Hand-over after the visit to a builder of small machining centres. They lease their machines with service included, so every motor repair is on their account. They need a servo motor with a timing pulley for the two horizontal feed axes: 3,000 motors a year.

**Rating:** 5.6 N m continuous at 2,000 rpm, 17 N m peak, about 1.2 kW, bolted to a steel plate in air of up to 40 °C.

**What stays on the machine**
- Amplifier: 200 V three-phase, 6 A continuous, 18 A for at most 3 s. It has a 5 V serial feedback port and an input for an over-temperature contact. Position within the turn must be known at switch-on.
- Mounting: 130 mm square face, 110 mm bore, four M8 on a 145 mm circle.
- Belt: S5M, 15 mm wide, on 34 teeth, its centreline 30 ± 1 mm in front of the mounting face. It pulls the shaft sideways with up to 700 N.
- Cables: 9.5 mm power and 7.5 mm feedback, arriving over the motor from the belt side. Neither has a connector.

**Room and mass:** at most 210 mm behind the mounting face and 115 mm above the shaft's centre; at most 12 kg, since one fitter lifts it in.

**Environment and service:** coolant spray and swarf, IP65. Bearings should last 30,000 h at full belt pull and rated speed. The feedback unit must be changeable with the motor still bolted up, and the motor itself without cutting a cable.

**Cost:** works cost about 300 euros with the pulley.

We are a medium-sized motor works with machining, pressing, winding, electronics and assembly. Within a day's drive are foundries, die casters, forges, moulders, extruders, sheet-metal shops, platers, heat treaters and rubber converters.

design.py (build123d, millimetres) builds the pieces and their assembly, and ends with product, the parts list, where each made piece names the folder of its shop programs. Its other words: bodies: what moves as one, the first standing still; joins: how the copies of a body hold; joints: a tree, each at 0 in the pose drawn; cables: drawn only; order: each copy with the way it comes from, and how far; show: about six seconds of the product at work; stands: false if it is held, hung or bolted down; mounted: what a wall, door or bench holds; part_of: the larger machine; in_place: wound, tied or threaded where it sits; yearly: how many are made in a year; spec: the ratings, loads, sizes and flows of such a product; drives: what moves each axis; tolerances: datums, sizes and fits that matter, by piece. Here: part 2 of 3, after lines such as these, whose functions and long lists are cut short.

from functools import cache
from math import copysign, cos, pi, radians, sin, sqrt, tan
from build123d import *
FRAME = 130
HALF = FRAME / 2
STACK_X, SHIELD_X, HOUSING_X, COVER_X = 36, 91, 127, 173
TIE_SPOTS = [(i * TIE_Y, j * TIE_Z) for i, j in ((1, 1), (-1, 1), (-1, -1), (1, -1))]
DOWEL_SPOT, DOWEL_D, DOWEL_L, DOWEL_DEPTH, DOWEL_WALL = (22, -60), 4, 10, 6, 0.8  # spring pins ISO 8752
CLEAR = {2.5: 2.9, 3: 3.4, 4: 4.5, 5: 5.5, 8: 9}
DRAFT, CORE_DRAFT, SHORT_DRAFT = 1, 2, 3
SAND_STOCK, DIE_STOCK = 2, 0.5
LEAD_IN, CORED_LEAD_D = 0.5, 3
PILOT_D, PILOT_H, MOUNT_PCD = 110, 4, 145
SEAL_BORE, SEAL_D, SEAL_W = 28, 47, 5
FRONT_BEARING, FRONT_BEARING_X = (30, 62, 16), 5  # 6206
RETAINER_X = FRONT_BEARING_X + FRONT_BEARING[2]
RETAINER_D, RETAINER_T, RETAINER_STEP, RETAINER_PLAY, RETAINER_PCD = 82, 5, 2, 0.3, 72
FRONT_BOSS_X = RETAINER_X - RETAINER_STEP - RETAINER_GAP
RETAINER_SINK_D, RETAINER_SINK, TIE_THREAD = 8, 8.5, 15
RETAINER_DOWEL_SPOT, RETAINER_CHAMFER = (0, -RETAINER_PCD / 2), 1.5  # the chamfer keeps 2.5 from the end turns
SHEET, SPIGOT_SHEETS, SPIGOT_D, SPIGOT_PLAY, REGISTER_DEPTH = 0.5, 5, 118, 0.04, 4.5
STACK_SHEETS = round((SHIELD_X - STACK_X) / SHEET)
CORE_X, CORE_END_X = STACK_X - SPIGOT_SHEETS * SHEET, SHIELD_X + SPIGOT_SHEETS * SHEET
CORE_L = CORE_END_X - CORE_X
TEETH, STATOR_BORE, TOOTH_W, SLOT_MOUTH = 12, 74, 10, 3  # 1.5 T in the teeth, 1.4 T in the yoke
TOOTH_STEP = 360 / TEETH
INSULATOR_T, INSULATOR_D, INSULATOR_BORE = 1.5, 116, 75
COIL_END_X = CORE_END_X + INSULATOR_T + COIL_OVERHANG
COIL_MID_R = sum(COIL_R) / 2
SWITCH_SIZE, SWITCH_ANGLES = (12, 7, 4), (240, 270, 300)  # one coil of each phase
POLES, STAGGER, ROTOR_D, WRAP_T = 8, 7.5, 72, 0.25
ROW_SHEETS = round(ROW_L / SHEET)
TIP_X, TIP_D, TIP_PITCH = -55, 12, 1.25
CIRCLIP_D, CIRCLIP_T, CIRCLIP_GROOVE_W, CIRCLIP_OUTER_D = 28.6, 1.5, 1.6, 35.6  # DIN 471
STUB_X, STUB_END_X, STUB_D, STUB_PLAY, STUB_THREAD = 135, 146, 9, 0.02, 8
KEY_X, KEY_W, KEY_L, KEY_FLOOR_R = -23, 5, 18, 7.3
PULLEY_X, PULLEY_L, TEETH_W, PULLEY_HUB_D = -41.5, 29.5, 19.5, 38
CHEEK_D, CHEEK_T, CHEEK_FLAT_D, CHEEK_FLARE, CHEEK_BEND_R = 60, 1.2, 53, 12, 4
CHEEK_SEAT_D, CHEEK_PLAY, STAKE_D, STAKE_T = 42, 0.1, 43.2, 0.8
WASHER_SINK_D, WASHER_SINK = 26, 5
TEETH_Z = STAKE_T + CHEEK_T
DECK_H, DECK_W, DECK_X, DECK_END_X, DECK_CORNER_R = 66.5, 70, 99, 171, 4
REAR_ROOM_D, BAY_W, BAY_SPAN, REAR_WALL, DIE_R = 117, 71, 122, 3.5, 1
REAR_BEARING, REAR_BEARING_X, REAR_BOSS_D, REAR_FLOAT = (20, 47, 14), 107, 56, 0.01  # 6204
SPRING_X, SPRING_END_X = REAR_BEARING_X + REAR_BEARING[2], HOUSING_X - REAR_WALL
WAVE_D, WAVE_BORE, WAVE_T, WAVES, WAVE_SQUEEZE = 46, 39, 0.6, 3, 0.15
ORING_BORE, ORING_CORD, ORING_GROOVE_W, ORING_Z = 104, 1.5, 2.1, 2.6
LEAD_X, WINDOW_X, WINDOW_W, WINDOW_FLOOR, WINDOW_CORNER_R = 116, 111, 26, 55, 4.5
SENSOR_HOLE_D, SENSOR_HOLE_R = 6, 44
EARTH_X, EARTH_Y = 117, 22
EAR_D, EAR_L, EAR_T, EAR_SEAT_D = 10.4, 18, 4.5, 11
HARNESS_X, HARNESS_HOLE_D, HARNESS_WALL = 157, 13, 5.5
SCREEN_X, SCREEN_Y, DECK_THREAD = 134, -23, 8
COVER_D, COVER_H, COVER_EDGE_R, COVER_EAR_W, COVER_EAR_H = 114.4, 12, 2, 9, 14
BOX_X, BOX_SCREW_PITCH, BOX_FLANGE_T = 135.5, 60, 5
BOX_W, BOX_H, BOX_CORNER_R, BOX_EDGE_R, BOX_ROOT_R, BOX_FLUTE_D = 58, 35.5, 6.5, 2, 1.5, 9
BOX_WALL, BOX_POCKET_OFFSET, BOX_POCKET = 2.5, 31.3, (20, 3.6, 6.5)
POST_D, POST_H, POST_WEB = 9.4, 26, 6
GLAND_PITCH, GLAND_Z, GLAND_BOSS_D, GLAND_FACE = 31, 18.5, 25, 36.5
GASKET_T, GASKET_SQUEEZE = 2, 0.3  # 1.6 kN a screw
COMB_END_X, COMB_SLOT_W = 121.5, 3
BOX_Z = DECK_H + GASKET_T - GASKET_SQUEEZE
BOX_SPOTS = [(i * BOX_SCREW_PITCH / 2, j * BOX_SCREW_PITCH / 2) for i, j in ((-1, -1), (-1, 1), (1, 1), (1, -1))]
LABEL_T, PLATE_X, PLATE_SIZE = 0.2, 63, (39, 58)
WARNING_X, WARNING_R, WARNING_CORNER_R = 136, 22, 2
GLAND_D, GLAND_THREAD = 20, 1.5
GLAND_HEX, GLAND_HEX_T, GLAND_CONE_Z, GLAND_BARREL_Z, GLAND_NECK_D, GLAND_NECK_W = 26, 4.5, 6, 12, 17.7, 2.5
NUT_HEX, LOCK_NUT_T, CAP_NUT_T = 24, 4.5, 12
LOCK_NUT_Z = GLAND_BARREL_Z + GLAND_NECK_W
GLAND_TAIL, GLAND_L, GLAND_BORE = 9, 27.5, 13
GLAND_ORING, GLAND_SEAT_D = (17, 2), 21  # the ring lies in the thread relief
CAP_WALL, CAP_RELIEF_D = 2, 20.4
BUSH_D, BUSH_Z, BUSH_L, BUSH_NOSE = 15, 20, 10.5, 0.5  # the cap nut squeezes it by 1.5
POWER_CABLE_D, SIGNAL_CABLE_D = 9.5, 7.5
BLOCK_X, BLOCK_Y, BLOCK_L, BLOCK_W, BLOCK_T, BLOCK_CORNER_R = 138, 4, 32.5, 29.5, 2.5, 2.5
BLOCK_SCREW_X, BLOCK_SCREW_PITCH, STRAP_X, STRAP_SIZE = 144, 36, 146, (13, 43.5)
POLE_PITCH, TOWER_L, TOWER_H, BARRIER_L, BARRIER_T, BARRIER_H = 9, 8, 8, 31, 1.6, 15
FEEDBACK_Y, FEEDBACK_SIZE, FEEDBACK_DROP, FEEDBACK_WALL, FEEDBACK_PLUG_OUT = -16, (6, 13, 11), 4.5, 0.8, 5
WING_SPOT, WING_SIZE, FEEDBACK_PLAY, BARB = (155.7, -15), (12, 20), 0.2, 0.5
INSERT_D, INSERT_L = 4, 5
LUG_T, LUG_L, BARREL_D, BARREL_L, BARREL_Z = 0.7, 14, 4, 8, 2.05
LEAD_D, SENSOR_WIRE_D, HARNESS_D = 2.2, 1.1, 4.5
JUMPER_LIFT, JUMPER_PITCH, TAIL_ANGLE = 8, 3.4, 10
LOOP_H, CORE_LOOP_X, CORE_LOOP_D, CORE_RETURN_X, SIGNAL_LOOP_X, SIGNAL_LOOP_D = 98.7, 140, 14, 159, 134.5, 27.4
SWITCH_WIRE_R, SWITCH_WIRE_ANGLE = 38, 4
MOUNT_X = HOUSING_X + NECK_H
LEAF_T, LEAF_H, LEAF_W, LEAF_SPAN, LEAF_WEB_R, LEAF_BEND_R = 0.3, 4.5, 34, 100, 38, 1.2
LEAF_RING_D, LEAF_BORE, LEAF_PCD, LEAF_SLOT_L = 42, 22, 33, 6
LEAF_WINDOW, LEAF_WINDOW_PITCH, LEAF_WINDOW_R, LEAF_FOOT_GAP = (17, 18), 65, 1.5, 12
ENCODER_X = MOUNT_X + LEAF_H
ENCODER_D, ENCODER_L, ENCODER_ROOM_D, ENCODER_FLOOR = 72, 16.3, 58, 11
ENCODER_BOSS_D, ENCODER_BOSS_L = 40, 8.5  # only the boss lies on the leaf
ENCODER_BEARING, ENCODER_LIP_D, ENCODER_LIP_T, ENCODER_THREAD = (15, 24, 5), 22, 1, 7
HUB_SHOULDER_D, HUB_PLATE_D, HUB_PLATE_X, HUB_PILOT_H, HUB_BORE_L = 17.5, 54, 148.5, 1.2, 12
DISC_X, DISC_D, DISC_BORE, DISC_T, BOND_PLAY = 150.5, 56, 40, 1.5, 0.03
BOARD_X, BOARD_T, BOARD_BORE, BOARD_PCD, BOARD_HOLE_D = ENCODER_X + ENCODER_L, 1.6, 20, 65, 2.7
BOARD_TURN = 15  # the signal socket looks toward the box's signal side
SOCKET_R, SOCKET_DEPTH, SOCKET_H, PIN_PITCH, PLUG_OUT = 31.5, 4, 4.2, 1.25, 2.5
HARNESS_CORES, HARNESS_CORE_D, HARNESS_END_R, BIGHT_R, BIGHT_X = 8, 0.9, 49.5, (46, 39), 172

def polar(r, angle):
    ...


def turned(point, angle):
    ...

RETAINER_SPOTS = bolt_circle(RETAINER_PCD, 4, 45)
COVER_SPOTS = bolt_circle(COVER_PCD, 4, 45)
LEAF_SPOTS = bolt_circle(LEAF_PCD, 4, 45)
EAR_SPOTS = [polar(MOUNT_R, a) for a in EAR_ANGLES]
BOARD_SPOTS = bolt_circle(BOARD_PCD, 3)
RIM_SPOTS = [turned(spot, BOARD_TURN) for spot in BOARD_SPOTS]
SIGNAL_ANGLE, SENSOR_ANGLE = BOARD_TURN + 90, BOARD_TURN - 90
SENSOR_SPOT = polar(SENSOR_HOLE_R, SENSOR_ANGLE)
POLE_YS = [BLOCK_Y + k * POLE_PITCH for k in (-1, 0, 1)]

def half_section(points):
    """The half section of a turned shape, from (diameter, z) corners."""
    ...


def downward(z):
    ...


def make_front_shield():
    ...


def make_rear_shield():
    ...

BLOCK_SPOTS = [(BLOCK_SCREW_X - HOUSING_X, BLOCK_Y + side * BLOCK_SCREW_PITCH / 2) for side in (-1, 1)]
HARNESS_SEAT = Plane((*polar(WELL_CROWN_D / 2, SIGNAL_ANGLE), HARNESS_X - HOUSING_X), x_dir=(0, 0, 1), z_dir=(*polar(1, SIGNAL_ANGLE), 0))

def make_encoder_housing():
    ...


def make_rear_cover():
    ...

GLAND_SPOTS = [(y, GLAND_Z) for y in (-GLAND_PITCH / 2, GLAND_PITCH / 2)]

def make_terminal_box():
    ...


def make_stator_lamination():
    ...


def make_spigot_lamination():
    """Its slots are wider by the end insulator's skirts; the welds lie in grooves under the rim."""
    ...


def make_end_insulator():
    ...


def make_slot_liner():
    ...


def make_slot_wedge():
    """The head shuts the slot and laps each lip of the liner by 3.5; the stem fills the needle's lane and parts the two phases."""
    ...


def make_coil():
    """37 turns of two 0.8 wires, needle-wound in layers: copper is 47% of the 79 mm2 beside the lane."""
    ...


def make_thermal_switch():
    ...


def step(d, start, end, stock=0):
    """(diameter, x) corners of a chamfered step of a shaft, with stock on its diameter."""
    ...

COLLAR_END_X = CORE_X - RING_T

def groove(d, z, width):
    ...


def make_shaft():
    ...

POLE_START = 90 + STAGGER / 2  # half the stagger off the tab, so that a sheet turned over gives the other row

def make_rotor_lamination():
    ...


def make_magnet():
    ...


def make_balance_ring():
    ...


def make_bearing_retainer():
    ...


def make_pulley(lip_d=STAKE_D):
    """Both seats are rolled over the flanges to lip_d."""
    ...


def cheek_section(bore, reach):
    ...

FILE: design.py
def make_pulley_flange():
    with BuildPart() as flange:
        revolve(cheek_section(CHEEK_SEAT_D + CHEEK_PLAY, (CHEEK_D - CHEEK_FLAT_D) / 2 / cos(radians(CHEEK_FLARE))), Axis.Z)
    return flange.part


# Encoder
ENCODER_SEAT_D = ENCODER_BEARING[1] + BOND_PLAY
ENCODER_BORE = [(ENCODER_ROOM_D, ENCODER_L), (ENCODER_ROOM_D, ENCODER_FLOOR), (ENCODER_SEAT_D + 2 * LEAD_IN, ENCODER_FLOOR), (ENCODER_SEAT_D, ENCODER_FLOOR - LEAD_IN),
                (ENCODER_SEAT_D, ENCODER_LIP_T), (ENCODER_LIP_D, ENCODER_LIP_T), (ENCODER_LIP_D, 0)]
ENCODER_BOSS = step(ENCODER_BOSS_D, 0, ENCODER_BOSS_L)


def make_encoder_body():
    with BuildPart() as body:
        revolve(half_section([*ENCODER_BORE, *ENCODER_BOSS, *step(ENCODER_D, ENCODER_L, ENCODER_BOSS_L)[::-1]]), Axis.Z)
        with Locations(downward(0)), Locations(*LEAF_SPOTS):
            Hole(2.5 / 2, ENCODER_THREAD)
        with Locations(*RIM_SPOTS):
            Hole(2.5 / 2)
    return body.part


HUB_L = DISC_X + HUB_PILOT_H - STUB_X
HUB_FRONT = [(d, x - STUB_X) for d, x in [*step(ENCODER_BEARING[0] - BOND_PLAY, STUB_X, ENCODER_X + ENCODER_FLOOR), (HUB_SHOULDER_D, ENCODER_X + ENCODER_FLOOR),
                                         (HUB_SHOULDER_D, HUB_PLATE_X), (HUB_PLATE_D, HUB_PLATE_X), (HUB_PLATE_D, DISC_X)]]
HUB_PILOT = step(DISC_BORE - BOND_PLAY, HUB_L, DISC_X - STUB_X)


def make_encoder_hub():
    with BuildPart() as hub:
        revolve(half_section([*HUB_FRONT, *HUB_PILOT[::-1], (CLEAR[4], HUB_L), (CLEAR[4], HUB_BORE_L), (STUB_D, HUB_BORE_L), (STUB_D, LEAD_IN), (STUB_D + 2 * LEAD_IN, 0)]), Axis.Z)
    return hub.part


def make_spring_mount():
    """A leaf that stops the encoder turning and lets it follow the shaft 0.5 either way; each wing forks into two legs, which give sideways and have a screw each."""
    with BuildPart() as leaf:
        with BuildSketch(Plane.XZ):
            with BuildLine():
                for t, radii in ((0, (LEAF_BEND_R + LEAF_T, LEAF_BEND_R)), (LEAF_T, (LEAF_BEND_R, LEAF_BEND_R + LEAF_T))):
                    web, top = LEAF_WEB_R + t, LEAF_H - LEAF_T + t
                    FilletPolyline((HALF, t), (web, t), (web, LEAF_H / 2), radius=radii[0])
                    FilletPolyline((web, LEAF_H / 2), (web, top), (0, top), radius=radii[1])
                Line((HALF, 0), (HALF, LEAF_T))
                mirror(about=Plane.YZ)
            make_face()
        extrude(amount=LEAF_W / 2, both=True)
        Cylinder(LEAF_SPAN / 2, 4 * LEAF_H, mode=Mode.INTERSECT)  # the feet pass the housing's bore
        with BuildSketch(Plane.XY.offset(LEAF_H - LEAF_T)):
            Circle(LEAF_RING_D / 2)
        extrude(amount=LEAF_T)
        with BuildSketch():
            Circle(LEAF_BORE / 2)
            with Locations(*LEAF_SPOTS):
                Circle(CLEAR[2.5] / 2)
            with Locations(*EAR_SPOTS):
                SlotOverall(LEAF_SLOT_L, CLEAR[3], 90)
            with GridLocations(LEAF_WINDOW_PITCH, 0, 2, 1):
                RectangleRounded(*LEAF_WINDOW, LEAF_WINDOW_R)
            with GridLocations(LEAF_SPAN, 0, 2, 1):
                Rectangle(LEAF_SPAN - LEAF_WINDOW_PITCH, LEAF_FOOT_GAP)
        extrude(amount=LEAF_H, mode=Mode.SUBTRACT)
    return leaf.part


def make_encoder_board():
    with BuildPart() as board:
        add(make_ring(BOARD_BORE, ENCODER_D, BOARD_T))
        with Locations(*BOARD_SPOTS):
            Hole(BOARD_HOLE_D / 2)
    return board.part


# Terminal box fittings
def make_box_gasket():
    with BuildPart() as gasket:
        with BuildSketch():
            RectangleRounded(DECK_W, DECK_W, DECK_CORNER_R)
            RectangleRounded(BOX_W - 2 * BOX_WALL, BOX_W - 2 * BOX_WALL, BOX_CORNER_R - BOX_WALL, mode=Mode.SUBTRACT)
            with Locations(*BOX_SPOTS):
                Circle(CLEAR[4] / 2, mode=Mode.SUBTRACT)
            # A comb covers the window and keeps the three leads off its edges
            with Locations((COMB_END_X - BOX_X, BLOCK_Y)):
                Rectangle(COMB_END_X - BOX_X + BOX_W / 2, 3 * POLE_PITCH, align=(Align.MAX, Align.CENTER))
                with GridLocations(0, POLE_PITCH, 1, 3):
                    SlotCenterToCenter(2 * (COMB_END_X - LEAD_X), COMB_SLOT_W, mode=Mode.SUBTRACT)
        extrude(amount=GASKET_T)
    return gasket.part


def make_terminal_block():
    """Each pole lies in a channel longer than its two lugs, which can turn 7 degrees; a wing carries the feedback socket."""
    with BuildPart() as block:
        with BuildSketch():
            RectangleRounded(BLOCK_L, BLOCK_W, 0.5)
            with Locations((STRAP_X - BLOCK_X, 0)):
                RectangleRounded(*STRAP_SIZE, BLOCK_CORNER_R)
            with Locations((-BLOCK_X, -BLOCK_Y)):
                with Locations(WING_SPOT):
                    RectangleRounded(*WING_SIZE, BLOCK_CORNER_R)
                with Locations((HARNESS_X, FEEDBACK_Y)):
                    Rectangle(*[size + FEEDBACK_PLAY for size in FEEDBACK_SIZE[:2]], mode=Mode.SUBTRACT)
        extrude(amount=BLOCK_T)
        with BuildSketch(Plane.XY.offset(BLOCK_T)):
            Rectangle(TOWER_L, 3 * POLE_PITCH)
        extrude(amount=TOWER_H - BLOCK_T, taper=DRAFT)
        with BuildSketch(Plane.XY.offset(BLOCK_T)), GridLocations(0, POLE_PITCH, 1, 4):
            Rectangle(BARRIER_L, BARRIER_T)
        extrude(amount=BARRIER_H - BLOCK_T, taper=DRAFT)
        with BuildSketch(Plane.XY.offset(TOWER_H)), GridLocations(0, POLE_PITCH, 1, 3):
            Circle(INSERT_D / 2)
        extrude(amount=BLOCK_T - TOWER_H, mode=Mode.SUBTRACT)
        with BuildSketch(), GridLocations(0, POLE_PITCH, 1, 2):
            SlotOverall(TOWER_L - 2 * BARRIER_T, BARRIER_T)
        extrude(amount=TOWER_H - BLOCK_T, taper=DRAFT, mode=Mode.SUBTRACT)
        with Locations((BLOCK_SCREW_X - BLOCK_X, 0)), GridLocations(0, BLOCK_SCREW_PITCH, 1, 2):
            Hole(CLEAR[3] / 2)
    return block.part


def hexagon_envelope(flats, z0, z1):
    """The turned outline of a hexagon from z0 to z1, its corners chamfered at 30 degrees."""
    corners = flats / cos(radians(30)) + 0.2
    rise = (corners - flats + 0.4) / 2 * tan(radians(30)) * (1 if z1 > z0 else -1)
    return [(flats - 0.4, z0), (corners, z0 + rise), (corners, z1 - rise), (flats - 0.4, z1)]


def from_hexagon_bar(flats, section):
    with BuildPart() as piece:
        revolve(half_section(section), Axis.Z)
        with BuildSketch():
            RegularPolygon(flats / 2, 6, major_radius=False)
        extrude(amount=FRAME, both=True, mode=Mode.INTERSECT)
    return piece.part


def make_gland_body():
    with BuildPart() as body:
        add(from_hexagon_bar(GLAND_HEX, [(GLAND_BORE, -GLAND_TAIL), (GLAND_D - 2, -GLAND_TAIL), (GLAND_D, 1 - GLAND_TAIL), (GLAND_D, 0), *hexagon_envelope(GLAND_HEX, 0, GLAND_HEX_T),
                                         (GLAND_D, GLAND_CONE_Z), (GLAND_D, GLAND_L - 1), (GLAND_D - 2, GLAND_L), (BUSH_D, GLAND_L), (BUSH_D, BUSH_Z), (GLAND_BORE, BUSH_Z)]))
        for z in (-GLAND_NECK_W, GLAND_BARREL_Z):
            revolve(groove(GLAND_NECK_D, z, GLAND_NECK_W), Axis.Z, mode=Mode.SUBTRACT)
    return body.part


def make_gland_lock_nut():
    return from_hexagon_bar(NUT_HEX, [(GLAND_D, 0), *hexagon_envelope(NUT_HEX, 0, LOCK_NUT_T), (GLAND_D, LOCK_NUT_T)])


def make_gland_cap_nut():
    floor = CAP_NUT_T - CAP_WALL
    return from_hexagon_bar(NUT_HEX, [(GLAND_D, 0), *hexagon_envelope(NUT_HEX, 0, CAP_NUT_T), (GLAND_BORE, CAP_NUT_T), (GLAND_BORE, floor),
                                      (CAP_RELIEF_D, floor), (CAP_RELIEF_D, floor - GLAND_NECK_W), (GLAND_D, floor - GLAND_NECK_W)])


def make_nameplate():
    with BuildPart() as plate:
        with BuildSketch():
            RectangleRounded(*PLATE_SIZE, 1)
        extrude(amount=LABEL_T)
    return plate.part


def make_warning_label():
    with BuildPart() as label:
        with BuildSketch() as outline:
            RegularPolygon(WARNING_R, 3)
            fillet(outline.vertices(), WARNING_CORNER_R)
        extrude(amount=LABEL_T)
    return label.part


# Bought parts, to their catalogue sizes
CAP_HEADS = {4: (7, 3), 5: (8.5, 4)}  # ISO 4762: head, key
PAN_HEADS = {2.5: (5, 2.1), 3: (5.6, 2.4), 4: (8, 3.1)}  # ISO 7045: head, height
WASHERS = {3: (3.2, 7, 0.5), 5: (5.3, 10, 1), 12: (13, 24, 2.5)}  # ISO 7089
LOCK_WASHERS = {3: (3.1, 6.2, 0.8), 4: (4.1, 7.6, 0.9), 5: (5.1, 9.2, 1.2), 12: (12.2, 21.1, 2.5)}  # DIN 127, pressed flat
SMALL_WASHER = (4.3, 8, 0.5)  # ISO 7092
SEALING_WASHER = (4.2, 7.9, 1)  # DIN 7603 A
SHAFT_NUT = (18, 10.8)  # ISO 4032: flats, height


def make_ring(bore, d, height):
    with BuildPart() as ring:
        with BuildSketch():
            Circle(d / 2)
            Circle(bore / 2, mode=Mode.SUBTRACT)
        extrude(amount=height)
    return ring.part


def make_split_ring(bore, d, height, gap):
    with BuildPart() as ring:
        add(make_ring(bore, d, height))
        Box(d, gap, d, align=(Align.MIN, Align.CENTER, Align.CENTER), mode=Mode.SUBTRACT)
    return ring.part


def shank(d, length):
    return [(0, -length), (0.76 * d, -length), (d, 0.12 * d - length), (d, 0)]


def make_cap_screw(d, length):
    head, key = CAP_HEADS[d]
    with BuildPart() as screw:
        revolve(half_section([*shank(d, length), (head, 0), (head, 0.9 * d), (0.9 * head, d), (0, d)]), Axis.Z)
        with BuildSketch(Plane.XY.offset(d)):
            RegularPolygon(key / 2, 6, major_radius=False)
        extrude(amount=-0.55 * d, mode=Mode.SUBTRACT)
    return screw.part


def make_pan_screw(d, length):
    head, height = PAN_HEADS[d]
    with BuildPart() as screw:
        revolve(half_section([*shank(d, length), (head, 0), (head, height), (0, height)]), Axis.Z)
        fillet(screw.faces().sort_by(Axis.Z)[-1].edges(), 0.55 * height)
        with BuildSketch(Plane.XY.offset(height)):
            Rectangle(0.9 * d, 0.22 * d)
            Rectangle(0.22 * d, 0.9 * d)
        extrude(amount=-0.6 * height, mode=Mode.SUBTRACT)
    return screw.part


def make_shaft_nut():
    flats, height = SHAFT_NUT
    return from_hexagon_bar(flats, [(TIP_D, 0), *hexagon_envelope(flats, 0, height), (TIP_D, height)])


def make_bearing(bore, d, width):
    """The balls and their cage count with the inner ring and the seals with the outer"""
    land, pitch_r, ball_r = 0.32 * (d - bore), (d + bore) / 4, 0.145 * (d - bore)
    with BuildPart() as inner:
        add(make_ring(bore, bore + land, width))
        with Locations((0, 0, width / 2)), PolarLocations(pitch_r, round(1.8 * pitch_r / ball_r)):
            Sphere(ball_r, rotation=(0, 90, 0))
    with BuildPart() as outer:
        add(make_ring(d - land, d, width))
        with Locations((0, 0, width / 2)):
            Torus(pitch_r, ball_r + 0.03, mode=Mode.SUBTRACT)
        with Locations((0, 0, 0.3), (0, 0, width - 0.8)):
            add(make_ring(bore + land + 0.1, d, 0.5))
    return inner.part, outer.part


def make_shaft_seal():
    with BuildPart() as seal:
        revolve(half_section([(SEAL_D, 0), (SEAL_D, SEAL_W), (SEAL_D - 3, SEAL_W), (SEAL_D - 3, 1.5), (SEAL_BORE + 4, 1.5), (SEAL_BORE + 3, SEAL_W - 0.5),
                              (SEAL_BORE + 0.5, SEAL_W - 0.5), (SEAL_BORE - 0.3, SEAL_W - 1.5), (SEAL_BORE + 1.5, 0)]), Axis.Z)
    return seal.part


def make_wave_spring():
    """Pressed from 4 to 2.5 high, it gives 120 N; it is drawn only WAVE_SQUEEZE into bearing and shield"""
    gap = SPRING_END_X - SPRING_X
    swing = (gap - WAVE_T) / 2 + WAVE_SQUEEZE
    with BuildPart() as wave:
        for k in range(13):
            with BuildSketch(Plane.XZ.rotated((0, 0, k * 30 / WAVES))), Locations(((WAVE_D + WAVE_BORE) / 4, gap / 2 + swing * sin(radians(30 * k)))):
                Rectangle((WAVE_D - WAVE_BORE) / 2, WAVE_T)
        loft()
    with BuildPart() as spring:
        with PolarLocations(0, WAVES):
            add(wave.part)
    return spring.part


def make_oring(bore, cord):
    with BuildPart() as ring:
        Torus((bore + cord) / 2, cord / 2)
    return ring.part


def make_dowel():
    """A slotted spring pin, 4.5 across when free, as it sits."""
    with BuildPart() as dowel:
        Cylinder(DOWEL_D / 2, DOWEL_L, align=(Align.CENTER, Align.CENTER, Align.MIN))
        chamfer(dowel.edges().filter_by(GeomType.CIRCLE), DOWEL_D / 10)
        Hole(DOWEL_D / 2 - DOWEL_WALL)
        Box(DOWEL_D, 0.3, 2 * DOWEL_L, align=(Align.MIN, Align.CENTER, Align.CENTER), mode=Mode.SUBTRACT)
    return dowel.part


def make_key():
    with BuildPart() as key:
        with BuildSketch():
            SlotOverall(KEY_L, KEY_W)
        extrude(amount=KEY_W)
    return key.part


def make_grommet(bore, hole, wall):
    lip, rim = 1.2, hole + 2
    with BuildPart() as grommet:
        revolve(half_section([(bore, lip), (rim, lip), (rim, 0), (hole, 0), (hole, -wall), (rim, -wall), (rim, -wall - lip), (bore, -wall - lip)]), Axis.Z)
    return grommet.part


def make_gland_insert(bore):
    """The cap nut squeezes it onto the cable; its nose lines the nut's hole."""
    with BuildPart() as insert:
        revolve(half_section([(bore, 0), (BUSH_D, 0), (BUSH_D, BUSH_L), (GLAND_BORE, BUSH_L), (GLAND_BORE, BUSH_L + BUSH_NOSE), (bore, BUSH_L + BUSH_NOSE)]), Axis.Z)
    return insert.part


def make_ring_lug(d):
    with BuildPart() as lug:
        with BuildSketch():
            Circle(PAN_HEADS[d][0] / 2)
            Rectangle(LUG_L - BARREL_L + 2, LEAD_D, align=(Align.MAX, Align.CENTER))
            Circle(d / 2 + 0.1, mode=Mode.SUBTRACT)
        extrude(amount=LUG_T)
        with Locations(Plane.YZ.offset(-LUG_L)), Locations((0, BARREL_Z)):
            add(make_ring(LEAD_D + 0.3, BARREL_D, BARREL_L))
    return lug.part


def make_connector(ways):
    """A side-entry socket and its latched plug; the mouth looks along +y."""
    width = (ways + 1) * PIN_PITCH
    with BuildPart() as plug:
        with Locations((0, 1 - SOCKET_DEPTH / 2, SOCKET_H / 2)):
            Box(width, SOCKET_DEPTH - 1 + PLUG_OUT, SOCKET_H - 1.6, align=(Align.CENTER, Align.MIN, Align.CENTER))
            Box(width / 2, SOCKET_DEPTH - 1 + PLUG_OUT, SOCKET_H / 2 - 0.4, align=(Align.CENTER, Align.MIN, Align.MIN))
    with BuildPart() as socket:
        Box(width + 2, SOCKET_DEPTH, SOCKET_H, align=(Align.CENTER, Align.CENTER, Align.MIN))
        add(plug.part, mode=Mode.SUBTRACT)
    return socket.part, plug.part


def make_feedback_connector():
    """An upright socket that snaps into the block's wing, and its keyed, latched plug."""
    depth, width, height = FEEDBACK_SIZE
    standing = (Align.CENTER, Align.CENTER, Align.MIN)
    with BuildPart() as plug:
        with BuildSketch(Plane.XY.offset(FEEDBACK_PLUG_OUT - FEEDBACK_DROP)) as section:
            Rectangle(depth - 2 * FEEDBACK_WALL, width - 2 * FEEDBACK_WALL)
            chamfer(section.vertices().group_by(Axis.X)[0], 1)
        extrude(amount=height)
    with BuildPart() as socket:
        with Locations((0, 0, -FEEDBACK_DROP)):
            Box(depth, width, height, align=standing)
        with Locations((0, 0, BLOCK_T)):
            Box(depth, width + 6 * BARB, 2 * FEEDBACK_WALL, align=standing)
        with BuildSketch(Plane.YZ):
            Trapezoid(width + 2 * BARB, 4 * BARB, 75, rotation=180, align=(Align.CENTER, Align.MIN))
        extrude(amount=depth / 4, both=True)
        add(plug.part, mode=Mode.SUBTRACT)
    return socket.part, plug.part


# Places
def rearward(x, spot=(0, 0), angle=0):
    """On the shaft's axis at station x, or at a spot beside it, with z toward the rear."""
    return Pos(0, 0, HALF) * Location(Plane.YZ) * Pos(*spot, x) * Rot(0, 0, angle)


def forward(x, spot=(0, 0), angle=0):
    return rearward(x, spot) * Rot(0, 180, 0) * Rot(0, 0, angle)


def upright(x, y, height):
    return Pos(x, y, HALF + height)


def in_gland(y, z, angle=0):
    return forward(BOX_X - GLAND_FACE - z, (y, BOX_Z + GLAND_Z), angle)


SIGNAL_Y, POWER_Y = GLAND_YS = [y for y, _ in GLAND_SPOTS]
TOOTH_ANGLES = [k * TOOTH_STEP for k in range(TEETH)]
POLE_ANGLES = [POLE_START + k * 360 / POLES for k in range(POLES)]
TERMINAL_H = DECK_H + TOWER_H + LUG_T

if __name__ == "__main__":
    stator_sheet, spigot_sheet, rotor_sheet = make_stator_lamination(), make_spigot_lamination(), make_rotor_lamination()
    insulator, liner, wedge, coil, thermal_switch = make_end_insulator(), make_slot_liner(), make_slot_wedge(), make_coil(), make_thermal_switch()
    magnet, balance_ring, pulley_flange = make_magnet(), make_balance_ring(), make_pulley_flange()
    front_inner, front_outer = make_bearing(*FRONT_BEARING)
    rear_inner, rear_outer = make_bearing(*REAR_BEARING)
    encoder_inner, encoder_outer = make_bearing(*ENCODER_BEARING)
    encoder_bearing_xs = [ENCODER_X + ENCODER_LIP_T + k * ENCODER_BEARING[2] for k in range(2)]
    signal_socket, signal_plug = make_connector(HARNESS_CORES)
    sensor_socket, sensor_plug = make_connector(2)
    gland_body, lock_nut, cap_nut = make_gland_body(), make_gland_lock_nut(), make_gland_cap_nut()
    dowel, oring, lug, insert = make_dowel(), make_oring(ORING_BORE, ORING_CORD), make_ring_lug(3), make_ring(3, INSERT_D, -INSERT_L)
    feedback_socket, feedback_plug = make_feedback_connector()
    tie_bolt, retainer_screw, post_screw, box_screw = make_cap_screw(5, 110), make_cap_screw(4, 20), make_cap_screw(4, 35), make_cap_screw(4, 14)
    cover_screw, screw_m3, screw_m2_5 = make_pan_screw(3, 20), make_pan_screw(3, 8), make_pan_screw(2.5, 6)
    terminal_screw, terminal_washer = make_pan_screw(3, 6), make_split_ring(*LOCK_WASHERS[3], 0.5)
    gland_oring, sealing_washer = make_oring(*GLAND_ORING), make_ring(*SEALING_WASHER)
    washer_m3, washer_m5, lock_washer = make_ring(*WASHERS[3]), make_ring(*WASHERS[5]), make_split_ring(*LOCK_WASHERS[4], 0.5)
    tie_lock_washer, box_washer = make_split_ring(*LOCK_WASHERS[5], 0.5), make_ring(*SMALL_WASHER)
    box_seats = [(BOX_X + x, y, BOX_Z + (POST_H if x < 0 else BOX_FLANGE_T)) for x, y in BOX_SPOTS]

    assembly = Compound(children=[
        rearward(0) * make_front_shield(),  # Front shield-1
        rearward(-PILOT_H) * make_shaft_seal(),  # Shaft seal-1
        rearward(FRONT_BEARING_X) * front_outer,  # Front bearing outer ring-1
        rearward(FRONT_BEARING_X) * front_inner,  # Front bearing inner ring-1
        rearward(RETAINER_X - RETAINER_STEP) * make_bearing_retainer(),  # Bearing retainer-1
        *[forward(RETAINER_SINK - PILOT_H, spot) * sealing_washer for spot in RETAINER_SPOTS],  # Sealing washer
        *[forward(RETAINER_SINK - PILOT_H - SEALING_WASHER[2], spot) * retainer_screw for spot in RETAINER_SPOTS],  # Retainer screw
        *[rearward(STACK_X + k * SHEET) * stator_sheet for k in range(STACK_SHEETS)],  # Stator lamination
        *[rearward(x + k * SHEET) * spigot_sheet for x in (CORE_X, SHIELD_X) for k in range(SPIGOT_SHEETS)],  # Spigot lamination
        *[place * insulator for place in (forward(CORE_X), rearward(CORE_END_X))],  # End insulator
        *[rearward(CORE_X - INSULATOR_T, angle=a + TOOTH_STEP / 2) * liner for a in TOOTH_ANGLES],  # Slot liner
        *[rearward(CORE_X - INSULATOR_T, angle=a + TOOTH_STEP / 2) * wedge for a in TOOTH_ANGLES],  # Slot wedge
        *[rearward(CORE_X + CORE_L / 2, angle=a) * coil for a in TOOTH_ANGLES],  # Stator coil
        *[rearward(COIL_END_X, polar(COIL_MID_R, a), a + 90) * thermal_switch for a in SWITCH_ANGLES],  # Thermal switch
        rearward(0) * make_shaft(),  # Shaft-1
        *[place * Pos(0, 0, k * SHEET) * rotor_sheet for place, ks in ((rearward(CORE_X), range(ROW_SHEETS)), (forward(CORE_END_X), range(ROW_SHEETS)[::-1])) for k in ks],  # Rotor lamination
        *[place(x, angle=a) * magnet for place, x in ((rearward, CORE_X), (forward, CORE_END_X)) for a in POLE_ANGLES],  # Rotor magnet
        rearward(CORE_X) * make_ring(ROTOR_D - 2 * WRAP_T, ROTOR_D, CORE_L),  # Rotor wrap-1
        *[rearward(x) * balance_ring for x in (COLLAR_END_X, CORE_END_X)],  # Balance ring
        rearward(FRONT_BEARING_X - CIRCLIP_T) * make_split_ring(CIRCLIP_D, CIRCLIP_OUTER_D, CIRCLIP_T, 4),  # Circlip-1
        upright(KEY_X, 0, KEY_FLOOR_R) * make_key(),  # Key-1
        rearward(PULLEY_X, angle=90) * make_pulley(),  # Pulley-1
        *[place * pulley_flange for place in (forward(PULLEY_X + TEETH_Z), rearward(PULLEY_X + TEETH_Z + TEETH_W))],  # Pulley flange
        forward(PULLEY_X + WASHER_SINK) * make_ring(*WASHERS[12]),  # Shaft washer-1
        forward(PULLEY_X + WASHER_SINK - WASHERS[12][2]) * make_split_ring(*LOCK_WASHERS[12], 1),  # Shaft lock washer-1
        forward(PULLEY_X + WASHER_SINK - WASHERS[12][2] - LOCK_WASHERS[12][2]) * make_shaft_nut(),  # Shaft nut-1
        rearward(REAR_BEARING_X) * rear_outer,  # Rear bearing outer ring-1
        rearward(REAR_BEARING_X) * rear_inner,  # Rear bearing inner ring-1
        rearward(SPRING_X) * make_wave_spring(),  # Wave washer-1
        rearward(SHIELD_X) * make_rear_shield(),  # Rear shield-1
        *[place * dowel for place in (rearward(STACK_X - DOWEL_DEPTH, DOWEL_SPOT), forward(SHIELD_X + DOWEL_DEPTH, DOWEL_SPOT), rearward(HOUSING_X - DOWEL_DEPTH, DOWEL_SPOT))],  # Dowel
        rearward(FRONT_BOSS_X - DOWEL_DEPTH, RETAINER_DOWEL_SPOT) * dowel,  # Dowel-4
        rearward(HOUSING_X + DIE_STOCK, SENSOR_SPOT) * make_grommet(3, SENSOR_HOLE_D, REAR_WALL + DIE_STOCK),  # Sensor grommet-1
        rearward(MOUNT_X) * make_spring_mount(),  # Encoder mount-1
        *[rearward(MOUNT_X + LEAF_T, spot) * washer_m3 for spot in EAR_SPOTS],  # Mount washer
        *[rearward(MOUNT_X + LEAF_T + WASHERS[3][2], spot) * screw_m3 for spot in EAR_SPOTS],  # Mount screw
        *[forward(ENCODER_X - LEAF_T, spot) * screw_m2_5 for spot in LEAF_SPOTS],  # Encoder screw
        rearward(ENCODER_X) * make_encoder_body(),  # Encoder body-1
        *[rearward(x) * encoder_outer for x in encoder_bearing_xs],  # Encoder bearing outer ring
        *[rearward(x) * encoder_inner for x in encoder_bearing_xs],  # Encoder bearing inner ring
        rearward(STUB_X) * make_encoder_hub(),  # Encoder hub-1
        rearward(DISC_X) * make_ring(DISC_BORE, DISC_D, DISC_T),  # Code disc-1
        rearward(STUB_X + HUB_L) * lock_washer,  # Hub lock washer-1
        rearward(STUB_X + HUB_L + LOCK_WASHERS[4][2]) * make_cap_screw(4, 12),  # Hub screw-1
        rearward(BOARD_X, angle=BOARD_TURN) * make_encoder_board(),  # Encoder board-1
        *[rearward(BOARD_X + BOARD_T, spot) * screw_m2_5 for spot in RIM_SPOTS],  # Board screw
        rearward(BOARD_X + BOARD_T, polar(SOCKET_R, SIGNAL_ANGLE), BOARD_TURN) * signal_socket,  # Signal socket-1
        rearward(BOARD_X + BOARD_T, polar(SOCKET_R, SIGNAL_ANGLE), BOARD_TURN) * signal_plug,  # Signal plug-1
        rearward(BOARD_X + BOARD_T, polar(SOCKET_R, SENSOR_ANGLE), BOARD_TURN + 180) * sensor_socket,  # Sensor socket-1
        rearward(BOARD_X + BOARD_T, polar(SOCKET_R, SENSOR_ANGLE), BOARD_TURN + 180) * sensor_plug,  # Sensor plug-1
        *[rearward(x) * oring for x in (HOUSING_X + ORING_Z, COVER_X - ORING_Z)],  # O-ring
        rearward(HOUSING_X) * make_encoder_housing(),  # Encoder housing-1
        *[rearward(HOUSING_X + EAR_T, spot) * washer_m5 for spot in TIE_SPOTS],  # Tie washer
        *[rearward(HOUSING_X + EAR_T + WASHERS[5][2], spot) * tie_lock_washer for spot in TIE_SPOTS],  # Tie lock washer
        *[rearward(HOUSING_X + EAR_T + WASHERS[5][2] + LOCK_WASHERS[5][2], spot) * tie_bolt for spot in TIE_SPOTS],  # Tie bolt
        rearward(HOUSING_X) * Location(HARNESS_SEAT) * make_grommet(HARNESS_D + 0.3, HARNESS_HOLE_D, HARNESS_WALL),  # Harness grommet-1
        rearward(COVER_X) * make_rear_cover(),  # Rear cover-1
        *[rearward(COVER_X + COVER_EAR_H, spot) * washer_m3 for spot in COVER_SPOTS],  # Cover washer
        *[rearward(COVER_X + COVER_EAR_H + WASHERS[3][2], spot) * cover_screw for spot in COVER_SPOTS],  # Cover screw
        upright(BLOCK_X, BLOCK_Y, DECK_H) * make_terminal_block(),  # Terminal block-1
        *[upright(BLOCK_SCREW_X, y, DECK_H + BLOCK_T) * screw_m3 for _, y in BLOCK_SPOTS],  # Block screw
        upright(HARNESS_X, FEEDBACK_Y, DECK_H) * feedback_socket,  # Feedback socket-1
        upright(HARNESS_X, FEEDBACK_Y, DECK_H) * feedback_plug,  # Feedback plug-1
        upright(SCREEN_X, SCREEN_Y, DECK_H + LUG_T) * Rot(0, 180, 0) * lug,  # Screen lug-1
        upright(SCREEN_X, SCREEN_Y, DECK_H + LUG_T) * terminal_washer,  # Screen lock washer-1

        upright(SCREEN_X, SCREEN_Y, DECK_H + LUG_T + LOCK_WASHERS[3][2]) * screw_m3,  # Screen screw-1
        *[upright(BLOCK_X, y, DECK_H + TOWER_H) * insert for y in POLE_YS],  # Terminal insert
        *[upright(BLOCK_X, y, TERMINAL_H) * turn * lug for turn in (Rot(180, 0, 0), Rot(0, 0, 180)) for y in POLE_YS],  # Ring lug
        *[upright(BLOCK_X, y, TERMINAL_H + LUG_T) * terminal_washer for y in POLE_YS],  # Terminal lock washer
        *[upright(BLOCK_X, y, TERMINAL_H + LUG_T + LOCK_WASHERS[3][2]) * terminal_screw for y in POLE_YS],  # Terminal screw
        upright(EARTH_X, EARTH_Y, DECK_H) * Rot(0, 0, 180) * make_ring_lug(4),  # Earth lug-1
        upright(EARTH_X, EARTH_Y, DECK_H + LUG_T) * lock_washer,  # Earth lock washer-1
        upright(EARTH_X, EARTH_Y, DECK_H + LUG_T + LOCK_WASHERS[4][2]) * make_pan_screw(4, 8),  # Earth screw-1
        upright(BOX_X, 0, DECK_H) * make_box_gasket(),  # Box gasket-1
        upright(BOX_X, 0, BOX_Z) * make_terminal_box(),  # Terminal box-1
        *[upright(*seat) * box_washer for seat in box_seats],  # Box washer
        *[upright(x, y, z + SMALL_WASHER[2]) * lock_washer for x, y, z in box_seats],  # Box lock washer
        *[upright(x, y, z + SMALL_WASHER[2] + LOCK_WASHERS[4][2]) * post_screw for x, y, z in box_seats[:2]],  # Post screw
        *[upright(x, y, z + SMALL_WASHER[2] + LOCK_WASHERS[4][2]) * box_screw for x, y, z in box_seats[2:]],  # Box screw
        *[in_gland(y, 0) * gland_body for y in GLAND_YS],  # Gland body
        *[in_gland(y, -GLAND_NECK_W / 2) * gland_oring for y in GLAND_YS],  # Gland O-ring
        *[in_gland(y, LOCK_NUT_Z, 20) * lock_nut for y in GLAND_YS],  # Gland lock nut
        *[in_gland(y, LOCK_NUT_Z + LOCK_NUT_T, 10) * cap_nut for y in GLAND_YS],  # Gland cap nut
        in_gland(SIGNAL_Y, BUSH_Z) * make_gland_insert(SIGNAL_CABLE_D),  # Signal gland insert-1
        in_gland(POWER_Y, BUSH_Z) * make_gland_insert(POWER_CABLE_D),  # Power gland insert-1
        upright(PLATE_X, 0, HALF) * make_nameplate(),  # Nameplate-1
        upright(WARNING_X, 0, BOX_Z + BOX_H) * make_warning_label(),  # Warning label-1
    ])


def cable(d, finish, *corners, bend=3.5):
    """A cable through these (x, y, height above the shaft) corners, bent at so many diameters."""
    with BuildLine() as way:
        points = [upright(*corner).position for corner in corners]
        FilletPolyline(*points, radius=bend * d) if len(points) > 2 else Line(*points)
    path = way.wire()
    count = max(round(path.length / (2 * d)), 2)
    return {"d": d, "finish": finish, "through": [["stator", [round(v, 2) for v in path @ (k / count)], [round(v, 3) for v in path % (k / count)]] for k in range(count + 1)]}


def jumper(start, end, r):
    """A sleeved wire behind the end turns, from the coil at one angle to the coil at another."""
    spans = 4 if end - start > TOOTH_STEP else 1
    over = [(COIL_END_X + JUMPER_LIFT, *polar(r, start + (end - start) * k / spans)) for k in range(spans + 1)]
    return cable(LEAD_D, "#d9cf9a plastic", (COIL_END_X - 1, *polar(r, start)), *over, (COIL_END_X - 1, *polar(r, end)))


def slack_loop(x, size, y_in, y_out):
    """The corners of one upright turn under the box's roof: the slack that lets the box be lifted off and laid aside."""
    corners = [(x + size / 2, LOOP_H), (x + size / 2, LOOP_H - size), (x - size / 2, LOOP_H - size), (x - size / 2, LOOP_H)]
    return [(x, y, height) for (x, height), y in zip(corners, (y_in, y_in, y_out, y_out))]


def power_core(colour, spot, y, *tail):
    """A core of the power cable, from its spot in the sheath over its loop to the corners before its lug."""
    start = (POWER_Y + spot[0], GLAND_H + spot[1])
    y_in, y_out = y - 0.6 * LEAD_D, y + 0.6 * LEAD_D
    return cable(LEAD_D, colour, (SHEATH_END_X, *start), (LEAD_X, *start), (HOUSING_X, y_in, LOOP_H), *slack_loop(CORE_LOOP_X, CORE_LOOP_D, y_in, y_out),
                 (CORE_RETURN_X, y_out, LOOP_H), (CORE_RETURN_X, y, tail[0][1]), *[(x, y, height) for x, height in tail], bend=3)


def harness_core(k):
    """A core of the encoder's harness, from the sheath through a bight toward the cover: the slack that lets the plug go in and the encoder float."""
    column, row = (k // 2 - (HARNESS_CORES / 2 - 1) / 2) * HARNESS_CORE_D, (k % 2 - 0.5) * HARNESS_CORE_D
    pin, outer, inner = (k - (HARNESS_CORES - 1) / 2) * PIN_PITCH, BIGHT_R[0] + row, BIGHT_R[1]
    corners = [(HARNESS_X + row, column, HARNESS_END_R), (HARNESS_X + row, column, outer), (BIGHT_X, pin, outer), (BIGHT_X, pin, inner), (PLUG_X, pin, inner), (PLUG_X, pin, PLUG_R)]
    return cable(HARNESS_CORE_D, "grey plastic", *[(x, *turned((side, r), BOARD_TURN)) for x, side, r in corners], bend=3.2)


def switch_tail(angle, side):
    """Where a wire leaves one end of a thermal switch, inward over the coil's guard."""
    return [(COIL_END_X + SWITCH_SIZE[2] / 2, *polar(r, angle + side * SWITCH_WIRE_ANGLE)) for r in (COIL_MID_R - SWITCH_SIZE[1] / 2, SWITCH_WIRE_R)]


def copies(name, count, first=1):
    return [f"{name}-{k}" for k in range(first, first + count)]


def made(folder, material, finish, **more):
    return {"folder": folder, "material": material, "finish": finish, **more}


def bought(name, material, finish, grams, **more):
    return {"bought": name, "material": material, "finish": finish, "grams": grams, **more}


def gland_thread(male, start, end):
    return {"male": male, "d": GLAND_D, "pitch": GLAND_THREAD, "from": start, "to": end}


def put(names, way, travel):
    return {"put": [names] if isinstance(names, str) else names, "from": way, "travel": travel}


FRONT, REAR, ABOVE, BELOW = [-1, 0, 0], [1, 0, 0], [0, 0, 1], [0, 0, -1]
PAINT, CORE_STEEL = "#161c19 paint", "electrical steel M400-50A"
STATOR_SHEETS = [*copies("Spigot lamination", SPIGOT_SHEETS), *copies("Stator lamination", STACK_SHEETS), *copies("Spigot lamination", SPIGOT_SHEETS, SPIGOT_SHEETS + 1)]
ROTOR_SHEETS = copies("Rotor lamination", 2 * ROW_SHEETS)
MAGNETS, COILS = copies("Rotor magnet", 2 * POLES), copies("Stator coil", TEETH)
LINERS, WEDGES, SWITCHES = copies("Slot liner", TEETH), copies("Slot wedge", TEETH), copies("Thermal switch", len(SWITCH_ANGLES))
PINNED_SHEETS = round((DOWEL_L - DOWEL_DEPTH) / SHEET) - 1
MAGNET_WAYS = [[0, side * polar(1, a)[0], polar(1, a)[1]] for side in (1, -1) for a in POLE_ANGLES]
PHASES = list(zip((120, 90, 60), POLE_YS, ("red plastic", "white plastic", "black plastic")))  # first coil, terminal, colour
GLAND_H, NUT_FACE_X, SHEATH_END_X = BOX_Z + GLAND_Z, BOX_X - GLAND_FACE - LOCK_NUT_Z - LOCK_NUT_T - CAP_NUT_T, BOX_X - GLAND_FACE + GLAND_TAIL + 3
CRIMP, PLUG_X, PLUG_R = LUG_L - 1, BOARD_X + BOARD_T + SOCKET_H / 2, SOCKET_R + SOCKET_DEPTH / 2 + PLUG_OUT
CORE_SPOTS = [polar(2, a) for a in (225, 135, 45, 315)]  # U, V, W and earth in the sheath
FEEDBACK_H = DECK_H - FEEDBACK_DROP
PHASE_RS = [COIL_MID_R + k * JUMPER_PITCH for k in (-1, 0, 1)]  # each phase's wires keep to a circle of their own

product = {
    "name": "Brushless AC servo motor with timing pulley",
    "yearly": 3000,
    "pieces": {
        "Front shield": made("front_shield", "cast iron", PAINT),
        "Stator lamination": made("stator_lamination", CORE_STEEL, PAINT),  # only the finished stack's outside is painted
        "Spigot lamination": made("spigot_lamination", CORE_STEEL, "steel"),
        "End insulator": made("end_insulator", "PBT-GF30 V0", "#d9cf9a plastic"),
        "Slot liner": made("slot_liner", "PET", "#efe8d0 plastic", flexible=True),  # class F polyester laminate (DMD)
        "Slot wedge": made("slot_wedge", "PBT-GF30 V0", "#8a5a2b plastic"),
        "Bearing retainer": made("bearing_retainer", "mild steel S235", "zinc steel"),
        "Shaft": made("shaft", "steel C45", "steel"),
        "Rotor lamination": made("rotor_lamination", CORE_STEEL, "steel"),
        "Balance ring": made("balance_ring", "brass C360", "brass"),
        "Pulley": made("pulley", "mild steel S235", "zinc steel", set=True),
        "Pulley flange": made("pulley_flange", "steel DC01", "zinc steel"),
        "Rear shield": made("rear_shield", "aluminium A380", PAINT),
        "Encoder housing": made("encoder_housing", "aluminium A380", PAINT),
        "Rear cover": made("rear_cover", "aluminium A380", PAINT),
        "Encoder body": made("encoder_body", "aluminium 6061-T6", "aluminium"),
        "Encoder hub": made("encoder_hub", "aluminium 7075-T6", "aluminium"),
        "Encoder mount": made("encoder_mount", "stainless spring steel 301", "stainless steel"),
        "Encoder board": made("encoder_board", "FR4", "green plastic"),
        "Terminal box": made("terminal_box", "aluminium A380", PAINT,
                             threads=[gland_thread(False, [GLAND_NECK_W - GLAND_FACE, y, z], [GLAND_TAIL + 1 - GLAND_FACE, y, z]) for y, z in GLAND_SPOTS]),
        "Box gasket": made("box_gasket", "rubber NBR", "black rubber"),
        "Terminal block": made("terminal_block", "PBT-GF30 V0", "black plastic"),
        "Gland body": made("gland_body", "brass C360", "brass",
                           threads=[gland_thread(True, [0, 0, -GLAND_TAIL], [0, 0, -GLAND_NECK_W]), gland_thread(True, [0, 0, GLAND_L], [0, 0, LOCK_NUT_Z])]),
        "Gland lock nut": made("gland_lock_nut", "brass C360", "brass", threads=[gland_thread(False, [0, 0, 0], [0, 0, LOCK_NUT_T])]),
        "Gland cap nut": made("gland_cap_nut", "brass C360", "brass", threads=[gland_thread(False, [0, 0, 0], [0, 0, CAP_NUT_T - CAP_WALL - GLAND_NECK_W])]),
        "Nameplate": made("nameplate", "PET", "#dfe2dc plastic"),
        "Warning label": made("warning_label", "PET", "#ecd94a plastic"),
        "Stator coil": bought("enamelled copper wire 2 x 0.8, class H, 37 turns, 200 V 6 A", "copper", "copper", 57),  # only the wire is bought; it is wound on the tooth
        "Rotor magnet": bought("sintered NdFeB N38SH arc magnet 22 x 7 x 30", "steel", "nickel", 29),  # NdFeB, not steel
        "Rotor wrap": bought("glass fibre banding tape 0.25, epoxy impregnated", "fabric", "#c9c27a plastic", 6),  # cures to a rigid sleeve
        "Thermal switch": bought("bimetal thermal switch, normally closed, 120 C, 250 V 2.5 A, case insulated for 4 kV", "PBT-GF30", "white plastic", 1.5),
        "Front bearing outer ring": bought("ball bearing 6206-2RS 30 x 62 x 16", "bearing steel 100Cr6", "steel", 95),
        "Front bearing inner ring": bought("ball bearing 6206-2RS 30 x 62 x 16", "bearing steel 100Cr6", "steel", 105),
        "Rear bearing outer ring": bought("ball bearing 6204-2RS 20 x 47 x 14", "bearing steel 100Cr6", "steel", 56),
        "Rear bearing inner ring": bought("ball bearing 6204-2RS 20 x 47 x 14", "bearing steel 100Cr6", "steel", 52),
        "Encoder bearing outer ring": bought("ball bearing 6802-ZZ 15 x 24 x 5", "bearing steel 100Cr6", "steel", 4),
        "Encoder bearing inner ring": bought("ball bearing 6802-ZZ 15 x 24 x 5", "bearing steel 100Cr6", "steel", 3.5),
        "Shaft seal": bought("radial shaft seal 28 x 47 x 5 NBR", "rubber NBR", "black rubber", 8),
        "Circlip": bought("circlip DIN 471 30 x 1.5", "spring steel", "blackened steel", 3.3, flexible=True),
        "Wave washer": bought("bearing preload wave spring washer 46 x 39 x 0.6, free height 4", "spring steel", "blackened steel", 2.2, flexible=True),
        "Key": bought("parallel key DIN 6885 A 5 x 5 x 18", "steel C45", "steel", 3.3),
        "Shaft washer": {"bought": "ISO7089 M12"},
        "Shaft lock washer": bought("lock washer DIN 127 B12", "spring steel", "zinc steel", 4),
        "Shaft nut": {"bought": "ISO4032 M12x1.25"},
        "Sealing washer": bought("copper sealing washer DIN 7603 A 4 x 8 x 1", "copper", "copper", 0.3),
        "Retainer screw": {"bought": "ISO4762 M4x20"},
        "Dowel": bought("slotted spring pin ISO 8752 4 x 10", "spring steel", "steel", 0.6),
        "Tie bolt": {"bought": "ISO4762 M5x110", "finish": "blackened steel"},
        "Tie washer": {"bought": "ISO7089 M5", "finish": "blackened steel"},
        "Tie lock washer": bought("lock washer DIN 127 B5", "spring steel", "blackened steel", 0.4),
        "O-ring": {"bought": "ORING 104x1.5"},
        "Sensor grommet": bought("split grommet 3 x 6 NBR", "rubber NBR", "black rubber", 0.3),
        "Harness grommet": bought("split grommet 4.8 x 13 NBR", "rubber NBR", "black rubber", 1.3),
        "Mount washer": {"bought": "ISO7089 M3"},
        "Mount screw": {"bought": "ISO7045 M3x8"},
        "Encoder screw": {"bought": "ISO7045 M2.5x6"},
        "Board screw": {"bought": "ISO7045 M2.5x6"},
        "Hub lock washer": bought("lock washer DIN 127 B4", "spring steel", "blackened steel", 0.2),
        "Hub screw": {"bought": "ISO4762 M4x12"},
        "Code disc": bought("magnetic nonius code disc, 64/63 pole pairs, 56 x 40 x 1.5", "steel", "dark grey plastic", 10),  # a rubber magnet on a steel carrier
        "Signal socket": bought("JST GH 8-way socket and latched plug", "PA6", "#efe8d0 plastic", 0.4),
        "Signal plug": bought("JST GH 8-way socket and latched plug", "PA6", "white plastic", 0.2),
        "Sensor socket": bought("JST GH 2-way socket and latched plug", "PA6", "#efe8d0 plastic", 0.2),
        "Sensor plug": bought("JST GH 2-way socket and latched plug", "PA6", "white plastic", 0.1),
        "Feedback socket": bought("10-way panel socket and keyed, latched plug, two rows at 2 mm, 3 A", "PA6", "#efe8d0 plastic", 1),
        "Feedback plug": bought("10-way panel socket and keyed, latched plug, two rows at 2 mm, 3 A", "PA6", "white plastic", 0.8),
        "Screen lug": bought("crimp ring terminal 1.25-3, 19 A", "copper", "tin", 0.6),
        "Screen lock washer": bought("lock washer DIN 127 B3", "spring steel", "zinc steel", 0.1),
        "Screen screw": {"bought": "ISO7045 M3x8"},
        "Cover washer": {"bought": "ISO7089 M3", "finish": PAINT},
        "Cover screw": {"bought": "ISO7045 M3x20", "finish": PAINT},
        "Block screw": {"bought": "ISO7045 M3x8"},
        "Terminal insert": {"bought": "INSERT M3x5"},
        "Terminal lock washer": bought("lock washer DIN 127 B3", "spring steel", "zinc steel", 0.1),
        "Terminal screw": {"bought": "ISO7045 M3x6"},
        "Ring lug": bought("crimp ring terminal 1.25-3, 19 A", "copper", "tin", 0.6),
        "Earth lug": bought("crimp ring terminal 1.25-4, for earth", "copper", "tin", 0.8),
        "Earth lock washer": bought("lock washer DIN 127 B4", "spring steel", "blackened steel", 0.2),
        "Earth screw": {"bought": "ISO7045 M4x8"},
        "Box washer": bought("small washer ISO 7092 4.3 x 8 x 0.5", "steel", "blackened steel", 0.15),
        "Box lock washer": bought("lock washer DIN 127 B4", "spring steel", "blackened steel", 0.2),
        "Post screw": {"bought": "ISO4762 M4x35", "finish": "blackened steel"},
        "Box screw": {"bought": "ISO4762 M4x14", "finish": "blackened steel"},
        "Gland O-ring": {"bought": "ORING 17x2"},
        "Signal gland insert": bought("gland sealing insert 15 x 7.5 x 11 NBR", "rubber NBR", "black rubber", 1.2),
        "Power gland insert": bought("gland sealing insert 15 x 9.5 x 11 NBR", "rubber NBR", "black rubber", 1),
    },
    "bodies": {
        "stator": ["Front shield-1"],
        "rotor": ["Shaft-1", *ROTOR_SHEETS, *MAGNETS, "Rotor wrap-1", *copies("Balance ring", 2), "Front bearing inner ring-1", "Rear bearing inner ring-1", "Circlip-1",
                  "Key-1", "Pulley-1", *copies("Pulley flange", 2), "Shaft washer-1", "Shaft lock washer-1", "Shaft nut-1",
                  "Encoder hub-1", *copies("Encoder bearing inner ring", 2), "Code disc-1", "Hub lock washer-1", "Hub screw-1"],
    },
    # The joint faces of shields, stack and housing stay unpainted and meet metal to metal; a bead of anaerobic sealant closes their rims.
    # Screws without a lock washer go in with thread locker. Neither is drawn
    "joins": [
        # The pressed stator stack is laser-welded down its four notches, flush under the paint, and in the spigots' grooves
        *[[a, b, "weld"] for a, b in zip(STATOR_SHEETS, STATOR_SHEETS[1:])],
        # The rotor's sheets carry a bonding varnish and are baked into a stack; the wound stator is dipped in varnish
        *[[a, b, "glue"] for a, b in zip(ROTOR_SHEETS, ROTOR_SHEETS[1:])],
        ["End insulator-1", STATOR_SHEETS[0], "glue"], ["End insulator-2", STATOR_SHEETS[-1], "glue"],
        *[[name, "End insulator-2", "glue"] for name in (*LINERS, *COILS)],  # the varnish bonds them to all that they touch
        *[[wedge, liner, "glue"] for wedge, liner in zip(WEDGES, LINERS)],
        *[[name, COILS[TOOTH_ANGLES.index(a)], "glue"] for name, a in zip(SWITCHES, SWITCH_ANGLES)],  # laced on, then varnished
        *[[name, ROTOR_SHEETS[0 if k < POLES else -1], "glue"] for k, name in enumerate(MAGNETS)],  # bonded to every sheet of their row
        *[["Rotor wrap-1", name, "glue"] for name in MAGNETS],
        # The bonded rotor core is punched under size and honed to H6; it and the balance rings are shrunk on at 180 C before the magnets
        *[[name, "Shaft-1", "press"] for name in (*ROTOR_SHEETS, *copies("Balance ring", 2), "Front bearing inner ring-1", "Rear bearing inner ring-1")],
        ["Circlip-1", "Shaft-1", "snap"],
        *[["Pulley-1", name, "stake"] for name in copies("Pulley flange", 2)],
        ["Shaft seal-1", "Front shield-1", "press"],
        # The spring pins bite the bare bores on both sides of each joint and carry earth across it
        ["Dowel-1", "Front shield-1", "press"], *[["Dowel-1", name, "press"] for name in copies("Stator lamination", PINNED_SHEETS)],
        ["Dowel-2", "Rear shield-1", "press"], *[["Dowel-2", name, "press"] for name in copies("Stator lamination", STACK_SHEETS)[-PINNED_SHEETS:]],
        ["Dowel-3", "Rear shield-1", "press"], ["Dowel-3", "Encoder housing-1", "press"],
        ["Dowel-4", "Front shield-1", "press"],
        # The encoder's two bearings are bonded under preload with retaining compound, in a gauge that sets the disc 0.4 under the sensor
        *[[name, "Encoder body-1", "glue"] for name in copies("Encoder bearing outer ring", 2)],
        *[[name, "Encoder hub-1", "glue"] for name in copies("Encoder bearing inner ring", 2)],
        ["Code disc-1", "Encoder hub-1", "glue"],
        ["Signal socket-1", "Encoder board-1", "solder"], ["Sensor socket-1", "Encoder board-1", "solder"],
        *[[name, "Terminal block-1", "press"] for name in copies("Terminal insert", 3)],  # knurled and melted in
        ["Feedback socket-1", "Terminal block-1", "snap"],
        ["Nameplate-1", "Stator lamination-55", "glue"],  # stuck on the paint across the stack
        ["Warning label-1", "Terminal box-1", "glue"],
    ],
    "joints": [{"name": "shaft", "type": "hinge", "on": "stator", "moves": "rotor", "at": [FRONT_BEARING_X, 0, HALF], "axis": REAR}],
    # 148 turns a phase, 1 N m an ampere with warm magnets: 6 A rated, 18 A peak, 2,000 rpm
    "drives": [{"joint": "shaft", "by": ["Stator lamination-1", "Rotor magnet-1"], "rated": 5.6, "peak": 17, "speed": 12000, "brake": False}],
